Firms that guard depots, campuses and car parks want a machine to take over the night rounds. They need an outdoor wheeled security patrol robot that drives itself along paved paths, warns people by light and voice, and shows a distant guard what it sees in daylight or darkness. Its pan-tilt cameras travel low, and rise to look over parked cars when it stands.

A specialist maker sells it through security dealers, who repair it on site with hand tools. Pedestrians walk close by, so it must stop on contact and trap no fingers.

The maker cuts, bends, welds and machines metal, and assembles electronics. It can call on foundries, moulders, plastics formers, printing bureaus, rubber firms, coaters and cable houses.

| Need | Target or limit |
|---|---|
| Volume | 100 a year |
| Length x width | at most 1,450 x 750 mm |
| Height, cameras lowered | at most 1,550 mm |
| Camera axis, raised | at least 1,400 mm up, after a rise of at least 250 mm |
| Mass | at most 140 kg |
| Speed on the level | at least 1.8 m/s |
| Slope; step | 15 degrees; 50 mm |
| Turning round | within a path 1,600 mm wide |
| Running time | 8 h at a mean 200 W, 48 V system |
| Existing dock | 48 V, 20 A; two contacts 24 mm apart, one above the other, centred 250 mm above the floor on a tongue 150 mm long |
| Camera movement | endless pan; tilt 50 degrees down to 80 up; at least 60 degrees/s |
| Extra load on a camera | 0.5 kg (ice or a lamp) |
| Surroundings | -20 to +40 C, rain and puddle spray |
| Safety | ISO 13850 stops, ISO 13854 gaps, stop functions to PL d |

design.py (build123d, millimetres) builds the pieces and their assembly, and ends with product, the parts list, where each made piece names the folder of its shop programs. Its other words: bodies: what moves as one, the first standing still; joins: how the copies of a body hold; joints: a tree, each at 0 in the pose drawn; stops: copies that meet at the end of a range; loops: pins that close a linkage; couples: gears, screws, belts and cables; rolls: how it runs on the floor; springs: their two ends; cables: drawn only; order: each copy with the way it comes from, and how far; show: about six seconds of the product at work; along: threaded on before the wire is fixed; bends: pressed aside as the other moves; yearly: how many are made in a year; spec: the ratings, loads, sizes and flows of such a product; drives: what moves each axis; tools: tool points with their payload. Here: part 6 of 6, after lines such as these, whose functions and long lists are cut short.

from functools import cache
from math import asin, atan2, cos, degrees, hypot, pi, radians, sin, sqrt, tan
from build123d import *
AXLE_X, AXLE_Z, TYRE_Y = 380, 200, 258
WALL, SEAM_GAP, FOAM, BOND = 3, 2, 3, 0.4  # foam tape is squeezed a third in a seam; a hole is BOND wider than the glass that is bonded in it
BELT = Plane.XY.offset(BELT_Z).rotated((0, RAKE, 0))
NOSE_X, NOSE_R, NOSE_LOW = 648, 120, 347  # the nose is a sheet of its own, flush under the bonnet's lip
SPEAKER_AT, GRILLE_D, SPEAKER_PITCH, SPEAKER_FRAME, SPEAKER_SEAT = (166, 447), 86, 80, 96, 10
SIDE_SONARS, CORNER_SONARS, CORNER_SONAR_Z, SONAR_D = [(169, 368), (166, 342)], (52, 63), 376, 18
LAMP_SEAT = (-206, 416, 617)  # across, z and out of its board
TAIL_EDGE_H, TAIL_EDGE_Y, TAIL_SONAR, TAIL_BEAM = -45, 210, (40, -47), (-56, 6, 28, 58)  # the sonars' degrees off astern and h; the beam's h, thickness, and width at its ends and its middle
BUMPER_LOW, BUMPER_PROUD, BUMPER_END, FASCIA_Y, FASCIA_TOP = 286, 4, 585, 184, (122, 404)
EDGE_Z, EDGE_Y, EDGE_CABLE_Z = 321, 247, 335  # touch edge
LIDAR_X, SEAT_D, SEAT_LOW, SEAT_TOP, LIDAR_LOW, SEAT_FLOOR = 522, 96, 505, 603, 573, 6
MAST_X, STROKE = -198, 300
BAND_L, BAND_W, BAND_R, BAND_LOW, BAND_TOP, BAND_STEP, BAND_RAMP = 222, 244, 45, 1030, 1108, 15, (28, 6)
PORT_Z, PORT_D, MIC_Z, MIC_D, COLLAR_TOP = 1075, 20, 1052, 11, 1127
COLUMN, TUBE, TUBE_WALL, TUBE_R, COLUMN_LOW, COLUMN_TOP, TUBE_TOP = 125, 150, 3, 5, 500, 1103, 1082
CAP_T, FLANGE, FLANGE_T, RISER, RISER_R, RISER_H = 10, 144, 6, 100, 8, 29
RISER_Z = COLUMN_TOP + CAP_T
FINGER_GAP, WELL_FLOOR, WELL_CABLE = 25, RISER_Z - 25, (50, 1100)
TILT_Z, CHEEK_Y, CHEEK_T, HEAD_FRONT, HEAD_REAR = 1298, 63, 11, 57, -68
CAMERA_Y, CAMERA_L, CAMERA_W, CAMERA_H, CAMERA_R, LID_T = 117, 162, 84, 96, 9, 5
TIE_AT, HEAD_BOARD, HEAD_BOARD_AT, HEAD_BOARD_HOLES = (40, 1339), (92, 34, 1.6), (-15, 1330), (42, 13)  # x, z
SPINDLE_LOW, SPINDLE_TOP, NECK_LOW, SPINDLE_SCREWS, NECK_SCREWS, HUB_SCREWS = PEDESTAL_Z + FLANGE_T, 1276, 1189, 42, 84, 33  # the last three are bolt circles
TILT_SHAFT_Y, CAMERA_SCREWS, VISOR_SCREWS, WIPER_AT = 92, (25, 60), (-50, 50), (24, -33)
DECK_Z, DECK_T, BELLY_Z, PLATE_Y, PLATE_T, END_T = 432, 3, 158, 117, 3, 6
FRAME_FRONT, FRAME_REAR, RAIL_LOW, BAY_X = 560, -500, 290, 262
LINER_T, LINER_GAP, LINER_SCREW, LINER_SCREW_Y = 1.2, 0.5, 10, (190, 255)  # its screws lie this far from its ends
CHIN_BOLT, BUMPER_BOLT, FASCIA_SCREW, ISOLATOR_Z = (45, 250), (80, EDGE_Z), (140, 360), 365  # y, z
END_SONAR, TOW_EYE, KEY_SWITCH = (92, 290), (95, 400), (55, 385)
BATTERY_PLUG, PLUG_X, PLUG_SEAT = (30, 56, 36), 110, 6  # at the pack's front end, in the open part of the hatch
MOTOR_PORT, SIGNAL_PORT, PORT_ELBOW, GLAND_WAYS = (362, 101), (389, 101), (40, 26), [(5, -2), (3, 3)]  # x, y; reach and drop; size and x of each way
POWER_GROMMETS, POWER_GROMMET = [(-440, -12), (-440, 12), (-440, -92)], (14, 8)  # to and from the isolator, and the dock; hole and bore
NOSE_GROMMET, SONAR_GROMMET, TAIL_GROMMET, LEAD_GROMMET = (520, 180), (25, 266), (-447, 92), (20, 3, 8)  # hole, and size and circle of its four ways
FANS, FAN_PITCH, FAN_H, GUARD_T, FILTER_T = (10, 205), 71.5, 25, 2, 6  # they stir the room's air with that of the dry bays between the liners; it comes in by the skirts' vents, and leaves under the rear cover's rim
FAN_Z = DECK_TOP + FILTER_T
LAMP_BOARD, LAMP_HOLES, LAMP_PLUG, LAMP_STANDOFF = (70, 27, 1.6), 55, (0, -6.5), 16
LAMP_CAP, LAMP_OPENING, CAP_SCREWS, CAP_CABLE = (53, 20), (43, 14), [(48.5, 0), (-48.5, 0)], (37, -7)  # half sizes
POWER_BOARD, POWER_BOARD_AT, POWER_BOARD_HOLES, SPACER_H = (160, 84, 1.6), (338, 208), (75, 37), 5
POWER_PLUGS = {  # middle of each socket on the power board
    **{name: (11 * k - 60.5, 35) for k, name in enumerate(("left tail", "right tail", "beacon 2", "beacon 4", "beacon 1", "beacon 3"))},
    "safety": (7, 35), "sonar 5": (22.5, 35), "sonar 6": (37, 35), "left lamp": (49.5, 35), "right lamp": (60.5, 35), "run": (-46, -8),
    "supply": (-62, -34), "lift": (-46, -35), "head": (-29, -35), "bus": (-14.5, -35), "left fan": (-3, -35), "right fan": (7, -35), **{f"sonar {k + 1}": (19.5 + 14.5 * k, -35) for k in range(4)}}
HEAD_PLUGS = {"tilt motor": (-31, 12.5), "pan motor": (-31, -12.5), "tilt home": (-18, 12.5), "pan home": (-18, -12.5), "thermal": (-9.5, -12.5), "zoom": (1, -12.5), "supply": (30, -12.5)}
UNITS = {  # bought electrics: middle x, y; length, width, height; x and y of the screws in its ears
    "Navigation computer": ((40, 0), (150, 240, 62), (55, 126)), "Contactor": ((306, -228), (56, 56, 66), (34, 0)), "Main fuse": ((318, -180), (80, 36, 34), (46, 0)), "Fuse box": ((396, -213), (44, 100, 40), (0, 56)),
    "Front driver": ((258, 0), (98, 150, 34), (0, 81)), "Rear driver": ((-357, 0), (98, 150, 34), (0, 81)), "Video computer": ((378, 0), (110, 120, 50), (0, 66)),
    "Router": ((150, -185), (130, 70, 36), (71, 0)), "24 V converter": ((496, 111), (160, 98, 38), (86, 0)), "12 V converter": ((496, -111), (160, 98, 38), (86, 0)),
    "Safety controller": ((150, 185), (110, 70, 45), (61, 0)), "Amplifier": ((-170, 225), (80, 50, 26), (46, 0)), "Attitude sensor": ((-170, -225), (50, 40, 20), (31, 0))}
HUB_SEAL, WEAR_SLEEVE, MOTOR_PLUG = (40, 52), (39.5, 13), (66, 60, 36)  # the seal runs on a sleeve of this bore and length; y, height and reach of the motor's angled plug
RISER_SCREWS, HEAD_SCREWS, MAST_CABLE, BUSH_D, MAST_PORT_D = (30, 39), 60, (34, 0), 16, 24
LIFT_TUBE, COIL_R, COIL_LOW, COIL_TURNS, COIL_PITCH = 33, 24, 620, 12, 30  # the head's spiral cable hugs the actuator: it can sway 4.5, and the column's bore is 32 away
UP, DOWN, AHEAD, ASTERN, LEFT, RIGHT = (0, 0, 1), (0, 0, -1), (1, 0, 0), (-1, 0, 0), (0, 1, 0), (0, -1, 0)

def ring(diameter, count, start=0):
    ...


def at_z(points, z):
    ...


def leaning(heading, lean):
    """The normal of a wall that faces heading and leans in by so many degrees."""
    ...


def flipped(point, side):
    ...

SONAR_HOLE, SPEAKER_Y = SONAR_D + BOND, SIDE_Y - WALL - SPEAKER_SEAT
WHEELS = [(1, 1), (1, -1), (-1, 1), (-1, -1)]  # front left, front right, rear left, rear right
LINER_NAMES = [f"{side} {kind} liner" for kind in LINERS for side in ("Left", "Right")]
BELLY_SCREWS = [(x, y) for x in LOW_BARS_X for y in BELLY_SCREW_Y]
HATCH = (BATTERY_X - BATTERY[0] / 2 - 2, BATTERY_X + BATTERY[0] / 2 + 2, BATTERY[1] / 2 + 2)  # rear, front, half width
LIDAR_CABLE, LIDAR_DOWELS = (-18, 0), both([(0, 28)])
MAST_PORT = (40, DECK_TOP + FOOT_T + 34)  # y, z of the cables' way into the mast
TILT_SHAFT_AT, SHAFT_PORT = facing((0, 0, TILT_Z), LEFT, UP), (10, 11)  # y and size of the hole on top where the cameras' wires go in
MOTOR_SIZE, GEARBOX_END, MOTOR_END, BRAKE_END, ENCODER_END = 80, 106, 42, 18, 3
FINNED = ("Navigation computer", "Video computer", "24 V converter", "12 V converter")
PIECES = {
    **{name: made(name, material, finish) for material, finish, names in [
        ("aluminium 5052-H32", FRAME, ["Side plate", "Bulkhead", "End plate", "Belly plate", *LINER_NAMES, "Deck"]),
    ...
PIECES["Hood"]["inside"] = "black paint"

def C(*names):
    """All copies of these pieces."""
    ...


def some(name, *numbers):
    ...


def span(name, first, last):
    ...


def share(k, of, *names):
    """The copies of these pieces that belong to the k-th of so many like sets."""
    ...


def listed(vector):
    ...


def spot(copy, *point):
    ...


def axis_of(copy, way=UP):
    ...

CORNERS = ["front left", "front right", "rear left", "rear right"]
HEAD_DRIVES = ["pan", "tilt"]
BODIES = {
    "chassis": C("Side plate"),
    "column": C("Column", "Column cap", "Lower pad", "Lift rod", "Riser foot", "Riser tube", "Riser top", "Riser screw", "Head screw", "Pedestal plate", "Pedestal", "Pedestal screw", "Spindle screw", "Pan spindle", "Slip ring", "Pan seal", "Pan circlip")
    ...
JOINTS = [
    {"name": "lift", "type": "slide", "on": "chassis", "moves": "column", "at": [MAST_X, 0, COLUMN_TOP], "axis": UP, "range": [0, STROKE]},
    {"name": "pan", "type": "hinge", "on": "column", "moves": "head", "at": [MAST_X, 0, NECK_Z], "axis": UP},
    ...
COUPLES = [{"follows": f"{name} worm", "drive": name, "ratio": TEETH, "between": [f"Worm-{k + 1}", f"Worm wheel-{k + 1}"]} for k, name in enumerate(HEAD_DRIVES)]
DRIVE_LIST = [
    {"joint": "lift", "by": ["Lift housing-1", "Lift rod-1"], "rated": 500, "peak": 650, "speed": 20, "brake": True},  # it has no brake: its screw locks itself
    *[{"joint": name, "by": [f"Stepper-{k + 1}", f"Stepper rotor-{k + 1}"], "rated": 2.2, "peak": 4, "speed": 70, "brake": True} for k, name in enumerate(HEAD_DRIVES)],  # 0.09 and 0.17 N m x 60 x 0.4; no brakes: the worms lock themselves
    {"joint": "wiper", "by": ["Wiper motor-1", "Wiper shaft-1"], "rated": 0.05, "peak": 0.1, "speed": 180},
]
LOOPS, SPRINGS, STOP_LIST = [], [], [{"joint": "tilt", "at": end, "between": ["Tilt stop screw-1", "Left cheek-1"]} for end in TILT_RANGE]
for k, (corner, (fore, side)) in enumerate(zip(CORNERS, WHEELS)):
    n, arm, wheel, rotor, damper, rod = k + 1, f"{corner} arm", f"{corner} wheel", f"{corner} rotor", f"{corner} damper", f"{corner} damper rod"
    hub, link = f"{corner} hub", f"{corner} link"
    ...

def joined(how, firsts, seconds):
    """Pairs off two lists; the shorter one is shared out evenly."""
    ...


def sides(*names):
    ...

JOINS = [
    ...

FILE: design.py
    *joined("press", C("Deck nut", "Fan nut", "Unit nut", "Board standoff"), C("Deck")), *joined("press", C("Brow nut"), C("Mast cover")), *joined("press", C("Liner nut"), [sheet for sheet in C(*LINER_NAMES) * 2 for _ in LINER_SCREW_Y]), *joined("press", C("Wear sleeve"), C("Wheel hub")),
    *joined("press", C("Head bearing outer"), C("Neck") * 2 + C("Left cheek", "Right cheek")), *joined("press", C("Shaft bush"), C("Tilt shaft")),
    *joined("press", C("Worm bearing outer"), C("Worm block")), *joined("press", span("Lamp standoff", 1, 4), C("Lamp cap")), *joined("press", span("Lamp standoff", 5, 12), C("Beacon bar")),
    *joined("press", C("Cable bush", "Port bush"), ["End plate-2", "Mast tube-1"]), *joined("snap", C("Grommet", "Lead grommet", "Stud grommet"), C("Deck")), *joined("snap", C("Lamp grommet"), C("Lamp cap")), *joined("snap", C("Pan circlip"), C("Pan spindle")), *joined("snap", C("Hub cap"), C("Rim")),
    *joined("press", C("Eye bush"), C("Arm eye")), *joined("press", C("Post insert"), C("Nose post", "Bonnet post", "Waist post", "Tail post")), *joined("press", C("Worm wheel", "Clutch hub"), C("Clutch ring") * 2),
    *joined("press", C("Block dowel"), C("Head floor", "Right cheek")), *joined("press", C("Cheek dowel"), C("Head floor")), *joined("press", C("Lidar dowel", "Diamond pin"), C("Lidar seat")),
    *joined("press", C("Fork pilot"), C("Mast foot")), *joined("snap", C("Well grommet"), C("Band cap")), *joined("snap", C("Eye circlip"), C("Hub housing")), *joined("snap", C("Post stud"), C("Stud grommet")), *joined("clamp", C("Coil clip"), C("Lift housing")),
    # bonded: solvent cement between ASA and ABS, polyurethane on the rest; foam tape is self-adhesive
    *joined("glue", C("Nose post", "Bonnet post", "Waist post", "Tail post"), C("Bonnet", "Rear cover")), *joined("glue", C("Skirt block"), sides("skirt")), *joined("glue", C("Side marker"), sides("skirt")),
    *joined("glue", sides("red beacon", "blue beacon", "tail lens") + C("Stop guard", "Antenna pod", "Tail lamp", "Beacon block", "Seam seal", "Mast seal"), C("Rear cover")),
    *joined("glue", sides("headlamp lens"), sides("reflector")), *joined("glue", sides("reflector") + span("Sonar", 1, 8) + C("Nose block", "Nose strip", "Speaker seat"), C("Nose")), *joined("glue", C("Touch edge", "Bumper beam"), C("Front bumper")),
    *joined("glue", C("Bumper rib", "Rear edge") + some("Sonar", 9, 10), C("Rear bumper")), *joined("glue", some("Sonar", 11, 12), ["End plate-2"]),
    *joined("glue", C("Beacon divider", "Desiccant", "Mast edge"), C("Beacon block", "Rear lid", "Band cap")), *joined("glue", C("Sill seal"), C("Head floor")), *joined("glue", C("Nose seal", "Corner dam", "Tail dam"), C("Deck")),
    *joined("glue", C("Port glass", "Microphone", "Band seal", "Band floor"), C("Band")), *joined("glue", C("Thermal window", "Zoom window", "Wiper motor"), C("Thermal lid", "Zoom lid", "Zoom lid")),
    *joined("glue", C("Home magnet"), C("Clutch hub")), *joined("glue", C("Slip ring", "Pan seal", "Tube seal"), C("Pan spindle", "Pedestal", "Mast tube")), *joined("glue", C("Head seal"), C("Head cover")),
    # retaining compound of medium strength, which a puller breaks
    *joined("glue", C("Head bearing inner"), C("Pan spindle", "Tilt shaft")), *joined("glue", C("Worm bearing inner"), C("Worm")),
]


# ======== Cables
# Rails
#   48 V, 60 A   battery's plug > main fuse > isolator > contactor (16 mm2) > front and rear driver (10 mm2), and back by the contactor's negative bar; the fuse box is fed ahead of the contacts (10 mm2).
#                The drivers draw 25 A each at most, which gives the peak torque up to 0.9 m/s.
#   48 V, 10 A   fuse box > each converter, by a 10 A fuse of its own (2 x 1.5 mm2)
#   48 V, 20 A   docking contacts > the battery's fused charge port (2 x 2.5 mm2), which its protection board keeps dead until docked
#   24 V, 10 A   24 V converter, fused (2 x 1.5 mm2) > fuse box, 5 A > safety controller, contactor coil and brakes (2 A, 2 x 0.75 mm2);
#                and > power board > lift (4 A fuse), lamps (1.5 A), fans and sonars (0.5 A each), and up the mast to the head board (2 A)
#   12 V, 15 A   12 V converter, fused (2 x 2.5 mm2) > fuse box > navigation computer (7.5 A), video computer, router, amplifier (5 A each; all 2 x 0.75 mm2); the navigation computer feeds the lidar
#   12 V, 1 A    converter on the head board > both cameras and the wiper
# Loads and inputs
#   wheel motors, 12 A rated, 28 A peak   a channel of the front or rear driver, 15 A and 30 A peak; screened chain cable 4 x 2.5 mm2 with a brake pair, 13 across, in a rolling loop under its connector
#   wheel brakes, 24 V                    that channel's brake output, in the motor cable; its supply comes through the safety controller's relays
#   wheel encoders                        that channel's encoder input; screened encoder cable
#   brake release switches                an input each of the safety controller, both contacts on a four-core lead beside the encoder cable
#   lift motor, Hall count, end switches  bridge and inputs on the power board, 3.6 A; lift cable
#   pan and tilt steppers, home sensors   two drivers and two inputs on the head board, 1 A; motor and sensor leads
#   wiper motor, park sensor              bridge and input on the head board, 0.3 A; in the zoom camera's lead
#   stop buttons, touch edges, key switch inputs of the safety controller, both contacts of each on a four-core lead
#   fans, lamps, beacons                  switched outputs of the power board; two-core leads
#   sonars, head board                    RS485 of the power board
#   lidar, band and head cameras          Ethernet to the navigation computer and the router, the head's through the slip ring; battery, drivers and power board share one CAN
#   attitude sensor, speakers             USB of the navigation computer; the amplifier
# Safety controller
#   a stop button            takes the drivers' torque off, cuts the brakes' supply, opens the contactor and cuts RUN for lift and head, each by two relays. It stays so until the key resets it,
#                            and only if the contactor's mirror contact has closed.
#   the front or rear edge   takes the torque off and cuts the brakes' supply. After two seconds at rest the drivers may creep away from that edge, and are barred toward it.
#   the mast's edge          opens the lift's down line; the lift can still rise
#   a brake's hand release   takes the drivers' torque off for as long as any lever is latched
#   speed and path           it counts the four encoders, which the drivers repeat in its leads. Without the navigation computer's two-channel pulse for a clear path, and always astern, it stops
#                            the robot above 0.3 m/s: 15 mm to rest, of the edges' 26. The pulse ends once anything is seen in the path within 2 m, and stays off until that is seen to have left;
#                            from 2.1 m/s the robot stands in 0.83 m.
#   a turn on the spot       while the two sides run opposite ways, it stops the robot above 0.11 m/s at the tyres
#   any other turn           it stops the robot once the speeds of the two sides differ by more than 0.22 m/s, so that neither end swings sideways faster than 0.3 m/s
#   the key at tow           opens the brakes with the torque off. With a flat battery each brake has its hand lever.
def cable(d, colour, *route, bend=3.4):
    """A route of corners, each rounded to a radius of so many diameters. A body's name in it takes the corners that follow."""
    body, points = "chassis", []
    for item in route:
        if isinstance(item, str):
            body = item
        else:
            points.append((body, Vector(item)))
    ways = [(b - a).normalized() for (_, a), (_, b) in zip(points, points[1:])]
    through = [(*points[0], ways[0])]
    for (body, corner), before, after in zip(points[1:], ways, ways[1:]):
        reach = bend * d * tan(radians(before.get_angle(after)) / 2)
        through += [(body, corner - before * reach, before), (body, corner + after * reach, after)] if reach > 0.2 else [(body, corner, after)]
    return {"d": d, "finish": f"{colour} rubber", "through": [[body, listed(at), listed(way)] for body, at, way in through + [(*points[-1], ways[-1])]]}


def socket(name, along=0):
    """A point on a unit's row of sockets."""
    (length, width, high), lengthwise = UNITS[name][1], name in FINNED
    return Vector(spot(f"{name}-1", *((along, 0) if lengthwise or length >= width else (0, along)), high + 8))


def plug(name):
    return Vector(spot("Power board-1", *POWER_PLUGS[name], POWER_BOARD[2]))


def head_plug(name):
    at = Vector(spot("Head board-1", *HEAD_PLUGS[name], HEAD_BOARD[2]))
    return [at, at + Vector(RIGHT) * 18]


def over(start, end, z, *by):
    """Up from start to the height z, past the points by, and down to end."""
    start, end = Vector(start), Vector(end)
    return [start, *at_z([(start.X, start.Y), *by, (end.X, end.Y)], z), end]


def past_mast(y):
    return [(MAST_X + TUBE / 2 + 20, y), (MAST_X - TUBE / 2 - 20, y)]


def past_hatch(y):
    """Astern along a lane beside the battery's hatch. Only the battery's and the navigation computer's own leads lie over it."""
    return [(HATCH[1] + 20, y), (HATCH[0] - 19, y)]


def battery_lead(y):
    return spot("Battery plug-1", 0, y, BATTERY_PLUG[2])


def in_head(*points):
    return [Vector(MAST_X + x, y, z) for x, y, z in points]


def to_camera(x, side):
    """A loose loop down into the tilt shaft, and along its bore."""
    y = SHAFT_PORT[0] - 1.4 * side
    return ["cameras", *in_head((x, y, TILT_Z + 38), (x, y, TILT_Z), (x, side * (CAMERA_Y - 4), TILT_Z), (14, side * (CAMERA_Y - 4), TILT_Z))]


LEAD_WAYS, MOTOR_LOOP_X = ring(LEAD_GROMMET[2], 4), 255
NEGATIVE = [spot("Contactor-1", x, 19, UNITS["Contactor"][1][2]) for x in (-18, -6, 6, 18)]
FUSED = {name: socket("Fuse box", 8 * k - 40) for k, name in enumerate(("48 V", "amplifier", "negative", "router", "12 V converter", "navigation", "12 V", "video", "24 V converter", "safety", "24 V"))}
NOSE_WAYS, TAIL_WAYS = ([(x + dx, y + dy) for dx, dy in LEAD_WAYS] for x, y in (NOSE_GROMMET, TAIL_GROMMET))
ISOLATOR_END, PORT_X = FRAME_REAR - END_T + 34, MAST_X + TUBE / 2 + 28
COIL = [("chassis" if k < 3 * COIL_TURNS else "column", Vector(MAST_X, 0, COIL_LOW + 30 + COIL_PITCH * k / 6) + Vector(leaning(60 * k, 0)) * COIL_R / cos(pi / 6)) for k in range(1, 6 * COIL_TURNS)]
SAFETY_LEADS = ("left stop", "right stop", "mast edge", "rear edge", "key", "rear driver", "rear left", "rear right", "navigation", "contactor", "front right", "supply", "front driver", "front left", "run", "front edge", "safety")
SAFETY = {name: socket("Safety controller", 6 * k - 48) for k, name in enumerate(SAFETY_LEADS)}
CABLES = [
    # 48 V
    cable(8, "red", *over(battery_lead(-7), socket("Main fuse", -24), 525, (205, -105))),
    cable(8, "black", *over(battery_lead(-19), NEGATIVE[1], 535, (195, -115))),
    cable(8, "orange", *over(battery_lead(5), (*POWER_GROMMETS[2], CHIN_BOLT[1]), 548, (135, -124), *past_mast(-124)), (POWER_GROMMETS[2][0], 0, CHIN_BOLT[1]), (FRAME_REAR - END_T, 0, CHIN_BOLT[1])),
    cable(4, "purple", *over(battery_lead(17), socket("Front driver", 4), 496)),
    *[cable(8, "red", *over(start, (x, y, ISOLATOR_Z), z, *past_hatch(lane), past_mast(lane)[1]), (ISOLATOR_END, y / 2, ISOLATOR_Z))
      for start, (x, y), z, lane in zip((socket("Main fuse", 24), socket("Contactor", 9)), POWER_GROMMETS, (560, 570), (-136, -126))],
    *[cable(7, colour, *over(start, socket("Front driver", y), 548)) for colour, start, y in (("orange", socket("Contactor", -10), -22), ("black", NEGATIVE[2], -13))],
    *[cable(7, colour, *over(start, socket("Rear driver", y), 536, *past_hatch(lane), past_mast(lane)[1])) for colour, start, y, lane in (("orange", socket("Contactor", -18), -33, -148), ("black", NEGATIVE[0], -24, -140))],
    cable(7, "red", *over(socket("Contactor", 18), FUSED["48 V"], 536)), cable(7, "black", *over(NEGATIVE[3], FUSED["negative"], 528)),
    *[cable(7, "red", *over(FUSED[name], socket(name, -66), z)) for name, z in (("12 V converter", 512), ("24 V converter", 530))],
    # 24 and 12 V
    cable(7, "red", *over(socket("24 V converter", -42), plug("supply"), 510)),
    cable(7, "red", *over(socket("24 V converter", -54), FUSED["24 V"], 540)),
    cable(5, "red", *over(FUSED["safety"], SAFETY["supply"], 580)),
    cable(8, "red", *over(socket("12 V converter", -52), FUSED["12 V"], 521)),
    cable(5, "red", *over(FUSED["navigation"], socket("Navigation computer", 20), 578, (120, -130))),
    cable(5, "red", *over(FUSED["video"], socket("Video computer", 10), 520)),
    cable(5, "red", *over(FUSED["router"], socket("Router", 54), 504, (340, -160), (250, -160))),
    cable(5, "red", *over(FUSED["amplifier"], socket("Amplifier", -28), 566, (330, -100), *past_hatch(130))),
    # signals
    *[cable(4, "yellow", *over(SAFETY[name], plug(name), 514)) for name in ("run", "safety")],
    cable(4, "yellow", *over(SAFETY["navigation"], socket("Navigation computer", 5), 522)),
    cable(4, "yellow", *over(SAFETY["contactor"], socket("Contactor"), 586, past_hatch(125)[0])),
    cable(5, "yellow", *over(SAFETY["front driver"], socket("Front driver", 24), 520)),
    cable(5, "yellow", *over(SAFETY["rear driver"], socket("Rear driver", 32), 524, *past_mast(158))),
    cable(3, "yellow", *over(SAFETY["key"], (*TAIL_WAYS[0], KEY_SWITCH[1]), 516, *past_mast(164)), (TAIL_WAYS[0][0], *KEY_SWITCH), (ISOLATOR_END, *KEY_SWITCH)),
    cable(3, "yellow", *over(SAFETY["rear edge"], (-470, 116, 0), 508, *past_mast(170))[:-1], (-490, 0, 480), *[spot("Rear edge-1", x, 0, TAIL_EDGE_H + h) for x, h in ((140, -19), (163, -15), (172, -4), (180, -4))]),
    cable(4, "purple", *over(plug("bus"), socket("Navigation computer", 35), 526, past_hatch(120)[0])),
    cable(4, "purple", *over(socket("Navigation computer", 62), socket("Front driver", -4), 556)),
    cable(4, "purple", *over(socket("Front driver", 14), socket("Rear driver", 24), 558, *past_hatch(138), past_mast(138)[1])),
    cable(4, "blue", *over(socket("Navigation computer", -10), socket("Router", 36), 524)),
    cable(4, "blue", *over(socket("Video computer", -25), socket("Router", 45), 512)),
    cable(3, "grey", *over(socket("Attitude sensor"), socket("Navigation computer", -55), 522, (-90, -150))),
    cable(3, "grey", *over(socket("Amplifier", -16), socket("Navigation computer", -40), 534, (-90, 150))),
    cable(5, "blue", *over(socket("Navigation computer", 50), (LIDAR_X + LIDAR_CABLE[0], 57, 470), 548, (130, 57)), (LIDAR_X + LIDAR_CABLE[0], 0, 470), (LIDAR_X + LIDAR_CABLE[0], 0, LIDAR_LOW)),
    cable(3, "yellow", *over(SAFETY["front edge"], (*NOSE_WAYS[3], 385), 506, (425, 205)), (590, 130, 385), (590, 0, EDGE_CABLE_Z), (NOSE_X - 22, 0, EDGE_CABLE_Z), (NOSE_X - 8, 0, EDGE_Z), (NOSE_X + BUMPER_PROUD, 0, EDGE_Z)),
    # mast
    cable(5, "black", *over(plug("lift"), (PORT_X, MAST_PORT[0] + 5, MAST_PORT[1] - 4), 532, *past_hatch(128)), (MAST_X - 34, MAST_PORT[0] + 7, MAST_PORT[1] - 4), (MAST_X - 34, MAST_PORT[0] + 7, 540), (MAST_X - 34, 17, 540)),
    cable(6, "black", *over(plug("head"), (PORT_X + 4, MAST_PORT[0] - 5, MAST_PORT[1] + 2), 540, *past_hatch(120)),
          *in_head((COIL_R, MAST_PORT[0] - 5, MAST_PORT[1] + 2), (COIL_R, MAST_PORT[0] - 5, 525), (COIL_R, 0, 570), (COIL_R, 0, COIL_LOW)), *[item for turn in COIL for item in turn], *in_head((*MAST_CABLE, 1040), (*MAST_CABLE, RISER_Z - 18))),
    cable(4.5, "black", "column", *in_head(*at_z([(34, 12), (34, 34), (-34, 34), (-34, -34), (0, -34), (0, 0)], RISER_Z + 28.5), (0, 0, SPINDLE_LOW + 3))),  # a turn of slack in the riser lets the head be lifted and unplugged
    cable(4, "blue", *over(plug("head") + (0, -4, 0), socket("Router", 27), 542)),  # the head cable's Ethernet pairs, which leave it at its plug
    cable(2.5, "yellow", *in_head((WELL_CABLE[0], FLANGE / 2 + FINGER_GAP - BOND, WELL_CABLE[1]), (WELL_CABLE[0], 110, WELL_CABLE[1]), (WELL_CABLE[0], 110, 1070), (84, 76, 1056), (80, 65.5, 1036), (80, 65.5, 592)),
          *over((MAST_X + 80, 125, 592), SAFETY["mast edge"], 592)[1:]),
    *[cable(1.5, "grey", spot(microphone, 0, 0, -WALL - 1.5), spot(camera, 5, 0, MIC_Z - BAND_LOW)) for microphone, camera in zip(C("Microphone"), C("Band camera"))],
    # head
    cable(3, "black", "head", *head_plug("supply"), *in_head((14, 30, 1282), (0, 0, 1282), (0, 0, SPINDLE_LOW + 30))),
    cable(2.5, "grey", "head", *head_plug("pan motor"), *in_head((-51, 40, 1299), (-51, 57, 1285), (-51, 57, 1271))),
    cable(2.5, "grey", "head", *head_plug("tilt motor"), *in_head((-57, -20, 1348), (-57, -37, 1348))),
    cable(1.5, "grey", "head", *head_plug("pan home"), *in_head((30, 30, 1319), (38, 0, 1269), (38, 0, 1251), (24, 0, 1253))),
    cable(1.5, "grey", "head", *head_plug("tilt home"), *in_head((25, 10, 1319), (20, -20, 1281), (0, -36, 1263), (0, -55, 1263), (0, -55, 1274))),
    *[cable(2.5, "black", "head", *head_plug(name), *in_head((-26, SHAFT_PORT[0] + side, TILT_Z + 38)), *to_camera(-1.4, side)) for name, side in (("thermal", 1), ("zoom", -1))],
    *[cable(2.5, "blue", "head", *in_head((0, 1.4 * side, SPINDLE_LOW + 30), (0, 1.4 * side, 1282), (22, SHAFT_PORT[0] + side, 1282), (22, SHAFT_PORT[0] + side, TILT_Z + 38)), *to_camera(1.4, side)) for side in (1, -1)],
    cable(2, "grey", "cameras", *in_head((14, -CAMERA_Y + 10, TILT_Z - 12), (4, -CAMERA_Y + 10, TILT_Z - 12), (4, WIPER_AT[0] - CAMERA_Y, TILT_Z + WIPER_AT[1])), spot("Wiper motor-1", 0, 0, -26)),
]

for n, (corner, (fore, side)) in enumerate(zip(CORNERS, WHEELS), 1):
    driver, hub, (reach, drop), (_, high, nose) = "Front driver" if fore > 0 else "Rear driver", f"{corner} hub", PORT_ELBOW, MOTOR_PLUG
    upper, lower = spot(f"Motor connector-{n}", reach, 0, drop), spot(f"Motor plug-{n}", nose, 0, high)
    encoder, switch = (spot(f"Signal gland-{n}", x, 0, -130) for _, x in GLAND_WAYS)
    lane = [(300, side * 130)] if fore > 0 else past_mast(146) + [(-330, 60)] * (side < 0)
    CABLES += [cable(13, "orange", *over(socket(driver, side * (58 if fore > 0 else 9)), spot(f"Motor connector-{n}", 0, 0, -12), 524)),
               cable(13, "orange", upper, (fore * MOTOR_LOOP_X, *upper[1:]), hub, (fore * MOTOR_LOOP_X, *lower[1:]), lower, bend=5),
               cable(5, "green", *over(socket(driver, side * 42), encoder, 505), hub, (fore * AXLE_X, side * 11, 350), (fore * AXLE_X, side * 11, AXLE_Z + 38), bend=5),
               cable(3, "yellow", *over(SAFETY[corner], switch, 552, *lane), hub, (fore * (AXLE_X + 9), side * 30, 350), (fore * (AXLE_X + 9), side * 30, AXLE_Z + MOTOR_SIZE / 2 + 12), bend=6)]
for k, (name, side) in enumerate((("left", 1), ("right", -1))):
    out_of = lambda copy, *depths: [spot(copy, 0, 0, z) for z in depths]
    (sill_x, sill_y), lamp = SONAR_GROMMET, lambda *p: spot(f"Lamp board-{k + 1}", *p)
    aft = [*past_hatch(side * 160), past_mast(side * 176)[1]]
    CABLES += [
        cable(3, "black", *over(plug(f"{name} lamp"), flipped((*NOSE_WAYS[0], LAMP_SEAT[1] + CAP_CABLE[1]), side), 504, (425, side * 205)), lamp(*CAP_CABLE, -52), lamp(*CAP_CABLE, 13), lamp(*LAMP_PLUG, 13), lamp(*LAMP_PLUG, LAMP_BOARD[2])),
        *[cable(3, "grey", *over(plug(f"sonar {3 + k}"), flipped((*NOSE_WAYS[1 + n], CORNER_SONAR_Z), side), 512 + 4 * n, (420, side * 210)), *out_of(f"Sonar-{4 * k + 3 + n}", -60, -22)) for n in (0, 1)],
        cable(3, "grey", *over(plug(f"sonar {1 + k}"), flipped((sill_x + LEAD_WAYS[0][0], sill_y, SIDE_SONARS[0][1]), side), 552, aft[0], (30, side * 170)), *out_of(f"Sonar-{4 * k + 1}", -42, -22)),
        cable(3, "grey", *out_of(f"Sonar-{4 * k + 1}", -22, -54), *out_of(f"Sonar-{4 * k + 2}", -54, -22)),
        cable(3, "grey", *over(plug(f"sonar {5 + k}"), flipped((-450, 176, 0), side), 532, *aft)[:-1], *out_of(f"Sonar-{9 + k}", -56, -22)),
        cable(3, "grey", *over(plug(f"sonar {5 + k}"), (*TAIL_WAYS[2 + k], END_SONAR[1]), 538 + 4 * k, *past_mast(176)), *out_of(f"Sonar-{11 + k}", -40 - 19 * k, -22)),
        cable(3, "black", *over(plug(f"{name} fan"), flipped((FANS[0] - 38, FANS[1] - 24, FAN_Z + FAN_H), side), 530, aft[0])),
        cable(4.5, "black", *over(socket("Amplifier", 14 + 12 * k), flipped((SPEAKER_AT[0], SPEAKER_Y - 30, SPEAKER_AT[1] + 30), side), 520 + 56 * k, *[(-100, 170), (-100, -170)][:k + 1], (100, side * 175))),
        cable(4, "yellow", *out_of(f"Stop button-{k + 1}", -47), *over(spot(f"Stop button-{k + 1}", 0, 0, -70), SAFETY[f"{name} stop"], 552 - 4 * k, (-96, 175))[1:]),
        cable(2.5, "black", *over(plug(f"{name} tail"), spot(f"Tail lamp-{k + 1}", 0, 0, -60), 584, *aft[:2], (-445, side * 150))[:-2], *out_of(f"Tail lamp-{k + 1}", -60, -24)),
        *[cable(2.5, "black", *over(plug(f"beacon {n}"), spot(board, *LAMP_PLUG, 14), 580, *aft[:2]), spot(board, *LAMP_PLUG, LAMP_BOARD[2]))
          for n, board in ((2 * k + 1, f"Red board-{k + 1}"), (2 * k + 2, f"Blue board-{k + 1}"))],
        *[cable(3, "black", *over(socket("Router", 18 * k + 9 * n - 54), spot(f"Antenna-{k + 2 * n + 1}", 0, 0, -24), 590 + 6 * n, *past_mast(-168), *[(-310, 168)] * (side > 0))) for n in (0, 1)],
        # band cameras: laid up the tube before its cover goes on, with a small plug at the camera
        cable(4, "blue", *in_head((side * 85, side * 16, 1072), (side * 82, side * 61, 1072), (side * 80, side * 61, 1000), (side * 80, side * 61, 584)), *over((MAST_X + side * 80, -120, 584), socket("Router", 9 * k - 18), 584)[1:]),
        cable(4, "blue", *in_head((-side * 16, side * 96, 1074), (-side * 56, side * 96, 1074), (-side * 84, side * 74, 1068), (-side * 80, side * 61, 1036), (-side * 80, side * 61, 600)), *over((MAST_X - side * 80, -120, 600), socket("Router", 9 * k), 600)[1:]),
    ]


def put(copies, way, travel=400):
    return [{"put": copies, "from": listed(way), "travel": travel}]


def fit(copies, travel=60, way=UP):
    """Each copy comes in along its own axis; those that share a direction go in one step."""
    steps = {}
    for copy in copies:
        steps.setdefault(tuple(round(v, 3) for v in axis_of(copy, way)), []).append(copy)
    return [step for alike in steps.values() for step in put(alike, axis_of(alike[0], way), travel)]


def group(name, first, *steps):
    return [{"group": name, "steps": [{"put": first}] + [step for part in steps for step in part]}]


def bring(name, way, travel=400):
    return put([f"@{name}"], way, travel)


def bearing(kind, n):
    return [f"{kind} bearing inner-{n}", f"{kind} bearing outer-{n}"]


def corner_steps(k):
    """A swing arm with its hub and drive is built on the bench and slid onto its pivot."""
    n, name, out = k + 1, CORNERS[k], Vector(0, WHEELS[k][1], 0)
    own = lambda *names: share(k, 4, *names)
    return (group(f"{name} hub", own("Hub housing"), put(bearing("Hub", 2 * n - 1), -out, 60), put(own("Bearing spacer"), out, 70), put(bearing("Hub", 2 * n), out, 40), put(own("Wheel shaft"), -out, 140),
                  [{"put": [key], "path": [listed(Vector(axis_of(key, AHEAD)) * 5), listed(out * away)]} for kind, away in (("Gearbox key", -50), ("Hub key", 40)) for key in own(kind)], put(own("Hub seal"), out, 40),
                  put(own("Torque lever"), out, 130), put(own("Gearbox", "Gearbox carrier", "Motor stator", "Motor plug", "Motor rotor", "Motor brake", "Brake lever", "Brake switch", "Motor encoder"), -out, 60), fit(own("Hub screw")))
            + group(f"{name} wheel hub", own("Wheel hub"), put(own("Wear sleeve"), -out, 30))
            + group(f"{name} arm", own("Arm sleeve"), put(own("Arm plate"), out, 30), put(own("Arm lug"), -out, 30), put(own("Arm eye"), out, 30), fit(own("Pivot bush", "Eye bush"), 30), bring(f"{name} hub", -out, 170),
                    put(own("Eye shim"), out, 50), put(own("Eye circlip"), out, 50), bring(f"{name} wheel hub", out, 50), fit(own("Shaft washer")), fit(own("Shaft screw")))
            + bring(f"{name} arm", out, 300) + fit(own("Pivot washer")) + fit(own("Pivot screw"))
            + group(f"{name} damper", own("Damper body", "Damper rod"), fit(own("Damper spring"), 150, DOWN), fit(own("Damper collar"), 60, DOWN), put(some("Fork", n), UP, 40), fit(some("Fork pin", n)), fit(some("Pin nut", n), 20))
            + [{"put": [f"@{name} damper"], "path": [[-48 * WHEELS[k][0], 0, 0], listed(Vector(axis_of(f"Damper body-{n}")) * -260)]}] + fit(own("Damper pin"), 90) + fit(some("Pin nut", 6 + n), 20)
            + put(own("Torque link", "Link ball"), out, 130) + fit(own("Link screw")) + fit(own("Link nut"), 20))


def worm_steps(k):
    n, name = k + 1, HEAD_DRIVES[k]
    back = -Vector(axis_of(f"Worm-{n}"))
    return (group(f"{name} worm shaft", some("Worm", n), put(bearing("Worm", 2 * n - 1), back, 20), put(bearing("Worm", 2 * n), -back, 20))
            + group(f"{name} drive", some("Worm block", n), bring(f"{name} worm shaft", back, 70), put(some("Worm shim", n), back, 20), put(share(k, 2, "Stepper", "Stepper rotor"), back, 40), fit(share(k, 2, "Stepper screw")), fit(some("Worm set screw", n), 30))
            + group(f"{name} wheel", some("Clutch hub", n), fit(some("Home magnet", n), 20), fit(some("Clutch ring", n), 20), fit(some("Worm wheel", n), 20)))


def worm_in(k):
    """The mesh is set at the wheel's tightest place, and then the block's screws are tightened."""
    n, name = k + 1, HEAD_DRIVES[k]
    return bring(f"{name} drive", axis_of(f"Worm block-{n}", AHEAD), 120) + fit(share(k, 2, "Block dowel"), 40) + fit(some("Mesh screw", n), 20) + fit(share(k, 2, "Block screw"))


def nose_steps(k):
    """What goes into one side of the nose."""
    side, out, beam = ("Left", "Right")[k], Vector(0, 1 - 2 * k, 0), Vector(axis_of(f"Lamp board-{k + 1}"))
    return (group(f"{side} lamp cap", some("Lamp cap", k + 1), fit(share(k, 6, "Lamp standoff"), 30, DOWN), fit(some("Lamp grommet", k + 1), 20), fit(some("Lamp gasket", k + 1), 30), fit(some("Lamp board", k + 1)), fit(share(k, 6, "Lamp screw")))
            + group(f"{side} headlamp", C(f"{side} reflector"), bring(f"{side} lamp cap", -beam, 60), fit(share(k, 2, "Cap screw"), 30)) + bring(f"{side} headlamp", -beam, 200) + put(C(f"{side} headlamp lens"), beam, 100)
            + put(some("Speaker seat", k + 1), -out, 30) + fit(some("Speaker", k + 1)) + fit(share(k, 2, "Speaker screw")) + put(some("Nose block", k + 1, k + 3, k + 5), -out, 40) + fit(share(k, 3, "Sonar"), 40))


def skirt_steps(k):
    side, out = ("Left", "Right")[k], Vector(0, 1 - 2 * k, 0)
    return group(f"{side} skirt", C(f"{side} skirt"), put(share(k, 2, "Skirt block"), -out, 60), put(some("Side marker", k + 1), out, 20)) + bring(f"{side} skirt", out, 120) + fit(some("Skirt screw", k + 1) + share(k, 2, "Panel screw"))


def camera_steps(k):
    kind, out = ("Thermal", "Zoom")[k], Vector(0, 1 - 2 * k, 0)
    wiper = put(C("Wiper motor", "Wiper shaft"), AHEAD, 50) + put(C("Wiper", "Wiper blade"), AHEAD, 15) + fit(C("Wiper set screw"), 20) if k else []
    return (group(f"{kind} hub", some("Camera hub", k + 1), fit(share(k, 2, "Hub ring", "Hub face ring"), 20, DOWN))
            + group(f"{kind} housing", C(f"{kind} housing"), [{"put": [f"@{kind} hub"], "path": [listed(out * 2), [-130, 0, 0]]}], fit(share(k, 2, "Camera hub screw", "Tilt stop screw"), 30), put(C(f"{kind} camera"), AHEAD, 90), fit(share(k, 2, "Camera screw"), 30))
            + bring(f"{kind} housing", out, 40) + fit(share(k, 2, "Hub set screw"), 110)
            + group(f"{kind} lid", C(f"{kind} lid"), fit(C(f"{kind} window"), 20), wiper) + fit(some("Lid gasket", k + 1, k + 3), 30) + bring(f"{kind} lid", AHEAD, 50)
            + group(f"{kind} back", some("Rear lid", k + 1), fit(some("Desiccant", k + 1), 20)) + bring(f"{kind} back", ASTERN, 30) + fit(share(k, 4, "Lid screw") + share(k + 2, 4, "Lid screw"), 30)
            + put(some("Visor", k + 1), out + Vector(UP), 60) + fit(share(k, 2, "Visor screw"), 20))


# Screws in tapped metal go in with medium thread locker, and those that pierce the head, the band's cap or a headlamp with thread sealant.
# The head's floor meets neck and cheeks with flange sealant, and so does the riser the column's cap.
# The body sheds rain. Deck, seals, dams and liners shut off the wheels' spray, and every lead passes the deck in a seal of its size. The power board is lacquered.
# Service, with the robot on its wheels: two screws ahead of the front arms free the bonnet, which pulls off its ball studs. It bares the fuses, the plugs and the screws of every unit ahead of the seam.
# The rear cover has two screws under the tail. With these, the head and the shrouds off, it slides up over the riser after mast cover and band. A corner comes off with its wheel, three screws and its plugs; the head with four screws and its plug.
OFF_ROOF = BELT.z_dir
ORDER = [{"put": ["Side plate-2"]}] + sum([
    # the welded frame
    put(some("Pivot collar", 2, 4), LEFT, 40), put(C("Low bar"), DOWN, 40), put(C("Bulkhead"), UP, 300),
    group("left side", ["Side plate-1"], put(some("Pivot collar", 1, 3), RIGHT, 40)), bring("left side", LEFT, 60),
    put(C("Link bar"), LEFT, 320), put(C("Top bar", "Deck bar", "Tail bar"), UP, 40), put(["End plate-1"], AHEAD, 30), put(["End plate-2"], ASTERN, 30),
    put(C("Pivot shaft"), LEFT), fit(C("Pivot set screw"), 30), fit(C("Cable bush"), 15),
    fit(C("Isolator")), fit(C("Isolator nut"), 35), put(C("Charging block", "Charging contact"), ASTERN, 30), fit(C("Charger screw")),
    fit(C("Key switch", "Tow eye") + some("Sonar", 11, 12)), fit(C("Key switch nut", "Tow eye nut"), 35),
    # running gear
    *[corner_steps(k) for k in range(4)],
    put(C("Belly plate"), DOWN, 40), fit(C("Belly screw")[:len(BELLY_SCREWS)]),
    *[group(f"{name} liner", C(LINER_NAMES[k]), fit(some("Liner nut", 2 * k + 1, 2 * k + 2, 2 * k + 9, 2 * k + 10), 15)) + bring(f"{name} liner", (0, WHEELS[k][1], 0), 200) for k, name in enumerate(CORNERS)], fit(span("Liner screw", 1, 8)),
    # deck, battery and electrics
    group("deck", C("Deck"), fit(C("Deck nut", "Fan nut", "Unit nut"), 15), fit(C("Board standoff"), 20, DOWN), fit(C("Grommet", "Lead grommet", "Stud grommet"), 15), fit(C("Motor connector", "Signal gland"), 20),
          fit(C("Connector nut", "Gland nut"), 20), *[fit(share(k, 2, "Fan filter", "Filter mat")) for k in (0, 1)], fit(C("Fan")), fit(C("Fan guard")), fit(C("Skirt stay"), 40, LEFT),
          fit(C("Fan screw") + span("Skirt screw", 3, 10)), put(C("Corner dam", "Tail dam"), UP, 60)),
    bring("deck", UP, 60), fit(C("Deck screw", "Fork screw") + span("Liner screw", 9, 16)),
    put(C("Battery", "Battery plug"), UP), fit(C("Belly screw")[len(BELLY_SCREWS):]), put(C(*UNITS, "Power board"), UP, 100), fit(C("Unit screw", "Board screw")),
    group("lidar", C("Lidar seat"), fit(C("Lidar dowel", "Diamond pin")), put(C("Lidar"), UP, 60), fit(C("Lidar screw"), 90), put(C("Lidar bracket"), DOWN, 30), fit(C("Seat screw"))), bring("lidar", UP, 100), fit(C("Bracket screw")),
    # lift: actuator, spiral cable and riser are joined in the open, and slid into the mast as it lies on the bench
    group("riser", C("Riser foot"), put(C("Riser tube"), UP, 20), put(C("Riser top"), UP, 20), put(["Fork-6"], DOWN, 20), fit(some("Riser screw", 5, 6)), fit(C("Head socket"), 40, DOWN), fit(C("Head socket nut"))),
    group("actuator", C("Lift housing", "Lift motor", "Lift rod"), put(C("Coil clip"), UP, 530), put(["Fork-5"], DOWN, 40), bring("riser", UP, 40), fit(some("Fork pin", 5, 6)), fit(some("Pin nut", 5, 6), 20)),
    group("column", C("Column"), put(C("Column cap"), UP, 20), fit(C("Lower pad"), 20), fit(C("Lower pad screw"), 20)),
    group("mast", C("Mast foot"), put(C("Mast tube"), UP, 20), put(C("Fork pilot"), DOWN, 20), fit(C("Port bush"), 15), bring("column", UP, 650), fit(C("Pad stop screw"), 20), put(C("Upper pad"), UP, 70), fit(C("Upper pad screw"), 20),
          put(C("Tube seal"), UP, 40), [{"put": ["@actuator"], "path": [[0, 0, 400], [12, 0, 0], [0, 0, 290]]}], fit(C("Lift screw") + span("Riser screw", 1, 4))),
    bring("mast", UP, 120), fit(C("Mast screw")),
    # body
    group("nose", C("Nose"), nose_steps(0), nose_steps(1), put(some("Nose block", 7, 8), ASTERN, 40), put(C("Nose strip"), UP, 30), put(C("Fascia"), AHEAD, 30), fit(C("Fascia screw"), 30)), bring("nose", UP), fit(C("Nose screw")),
    *[put([seal], UP, 100) for seal in C("Nose seal")],
    skirt_steps(0), skirt_steps(1),
    put(C("Chin"), AHEAD, 120), fit(C("Chin washer"), 110), fit(C("Chin bolt"), 110), fit(C("Chin plate"), 30), fit(C("Chin screw")),
    group("front bumper", C("Front bumper"), put(C("Bumper beam"), ASTERN, 100), put(C("Touch edge"), AHEAD, 60)), bring("front bumper", AHEAD, 120), fit(C("Bumper screw"), 30),
    *[group(f"beacon {k}", some("Beacon bar", k), fit(share(k, 3, "Lamp standoff"), 30, DOWN), fit(share(k - 1, 2, "Red board", "Blue board"), 30), fit(share(k, 3, "Lamp screw"), 20)) for k in (1, 2)],
    group("rear cover", C("Rear cover"), put(C("Waist post", "Tail post"), DOWN, 280), fit(span("Post insert", 5, 8), 20), fit(some("Post stud", 3, 4), 20, DOWN),
          put(sides("red beacon"), -OFF_ROOF, 260), put(sides("blue beacon"), -OFF_ROOF, 260), put(C("Beacon block"), -OFF_ROOF, 260), fit(C("Plinth screw")), put(C("Beacon divider"), -OFF_ROOF, 260),
          bring("beacon 1", -OFF_ROOF, 260), bring("beacon 2", -OFF_ROOF, 260), fit(C("Beacon screw"), 20), put(C("Seam seal"), BELT.x_dir, 200), put(C("Mast seal"), UP, 20), fit(C("Tail lamp"), 30, DOWN),
          *[put([lens], axis_of(lamp), 60) for lens, lamp in zip(sides("tail lens"), C("Tail lamp"))], fit(C("Stop guard", "Antenna pod"), 40), *[put(share(k, 2, "Stop button", "Stop head"), OFF_ROOF, 80) for k in (0, 1)],
          fit(C("Antenna")), fit(C("Stop nut", "Antenna nut"), 50)),
    bring("rear cover", UP, 720), fit(some("Post screw", 3, 4), 30),
    group("rear beam", C("Rear beam"), put(C("Bumper rib"), DOWN, 30)),
    group("rear bumper", C("Rear bumper"), bring("rear beam", AHEAD, 200), put(C("Rear edge"), ASTERN, 60), fit(some("Sonar", 9, 10), 40)), bring("rear bumper", ASTERN, 200), fit(C("Rib screw"), 30),
    # mast covers and band
    group("mast cover", C("Mast cover"), fit(C("Brow nut"), 15), put(C("Mast collar"), DOWN, 50), put(C("Brow"), AHEAD, 20), fit(C("Brow screw"), 20)), bring("mast cover", UP),
    put(C("Left shroud"), LEFT, 60), put(C("Right shroud"), RIGHT, 60), fit(C("Shroud screw")),
    group("band floor", C("Band floor"), put(C("Band camera", "Band post"), UP, 100), fit(C("Band camera screw") + span("Band screw", 1, 4), 100)), bring("band floor", UP, 150), fit(C("Cover screw")),
    group("band", C("Band"), fit(C("Port glass", "Microphone"), 20, DOWN), put(C("Band seal"), UP, 20)), bring("band", UP, 120),
    group("band cap", C("Band cap"), put(C("Mast edge"), UP, 50), fit(C("Well grommet"), 12)), bring("band cap", UP, 90), fit(span("Band screw", 5, 8)), fit(C("Head plug")),
    # head
    worm_steps(0), worm_steps(1),
    group("spindle", C("Pan spindle"), put(C("Slip ring", "Slip ring rotor"), DOWN, 40)),
    group("neck", C("Neck"), put(bearing("Head", 1), DOWN, 20), put(bearing("Head", 2), UP, 20), put(C("Head floor"), UP, 20), fit(C("Neck screw")), fit(["Home sensor-1"]), fit(["Sensor screw-1"]),
          fit(C("Cheek dowel", "Head vent", "Sill seal"), 20)),
    group("tilt shaft", C("Tilt shaft"), put(["Stack spring-2"], RIGHT, 70), put(["Thrust washer-2"], RIGHT, 70), bring("tilt wheel", RIGHT, 70), fit(C("Shaft bush"), 20)),
    group("right cheek", C("Right cheek"), put(["Tilt seal-2"], LEFT, 20), put(bearing("Head", 4), LEFT, 20), fit(["Home sensor-2"]), fit(["Sensor screw-2"]), bring("tilt shaft", LEFT, 50), worm_in(1), put(C("Tie bar"), LEFT, 150), fit(["Cheek screw-6"])),
    group("left cheek", C("Left cheek"), put(["Tilt seal-1"], RIGHT, 20), put(bearing("Head", 3), RIGHT, 20), fit(C("Head board spacer"), 20), fit(C("Head board"), 20), fit(C("Head board screw"), 30)),
    group("pedestal", C("Pedestal plate"), bring("spindle", UP, 20), fit(C("Spindle screw")), put(C("Pedestal"), UP, 130), fit(C("Pedestal screw")), put(C("Pan seal"), UP, 80)),
    bring("pedestal", UP, 40), fit(C("Head screw"), 140), bring("neck", UP, 100), bring("pan wheel", UP, 50),
    fit(["Thrust washer-1"], 20), fit(["Stack spring-1"], 20), put(C("Pan circlip"), UP, 20), fit(["Wheel set screw-1"], 80), worm_in(0),
    bring("right cheek", RIGHT, 200), fit(some("Cheek screw", 4, 5)), bring("left cheek", LEFT, 60), fit(span("Cheek screw", 1, 3)), fit(["Wheel set screw-2"], 80),
    group("head cover", C("Head cover"), put(["Head seal-1"], LEFT, 20), put(["Head seal-2"], RIGHT, 20)), bring("head cover", UP, 150), fit(C("Head cover screw", "Head front screw")), camera_steps(0), camera_steps(1),
    # the bonnet goes on last but for the wheels, once every lead is plugged in under it
    group("bonnet", C("Bonnet"), put(C("Nose post", "Bonnet post"), DOWN, 200), fit(span("Post insert", 1, 4), 20), fit(some("Post stud", 1, 2), 20, DOWN), put(C("Hood"), OFF_ROOF, 40), fit(C("Hood screw"))),
    [{"put": ["@bonnet"], "path": [[0, 0, 18], listed(OFF_ROOF * 210), [300, 0, 0]]}], fit(some("Post screw", 1, 2), 30),
    # wheels
    *[put(share(k, 4, "Rim", "Tyre"), (0, side, 0), 160) for k, (_, side) in enumerate(WHEELS)], fit(C("Wheel bolt")), fit(C("Hub cap"), 20),
], [])

product = {
    "name": "Wheeled security patrol robot",
    "yearly": 100,
    "pieces": PIECES, "bodies": BODIES, "joins": JOINS, "joints": JOINTS, "couples": COUPLES, "loops": LOOPS, "springs": SPRINGS, "stops": STOP_LIST, "drives": DRIVE_LIST,
    "bends": [["Wiper blade-1", "Zoom window-1"], ["Wiper blade-1", "Zoom lid-1"], ["Tube seal-1", "Column-1"]],
    "rolls": {"along": AHEAD, "wheels": [[f"{corner} wheel", f"Tyre-{k + 1}"] for k, corner in enumerate(CORNERS)]},
    "tools": [{"on": "Zoom housing-1", "at": [MAST_X + CAMERA_L / 2, -CAMERA_Y, TILT_Z], "payload_kg": 0.5}],  # the cameras are its only load; this is for ice or a lamp on the visor
    "cables": CABLES, "order": ORDER,
    "show": [{"move": {"roll": 700, "pan": 40}, "seconds": 1.6}, {"move": {"lift": STROKE, "pan": -70, "tilt": -55}, "seconds": 1.6}, {"light": True, "move": {"pan": 150, "tilt": 60, "wiper": 85}, "seconds": 1.6},
             {"move": {"roll": 1200, "lift": 0, "pan": 0, "tilt": 0, "wiper": 0}, "seconds": 1.8}],
    "spec": {"grams": 110000, "volts": 48, "watts": 200, "run_hours": 8},
}
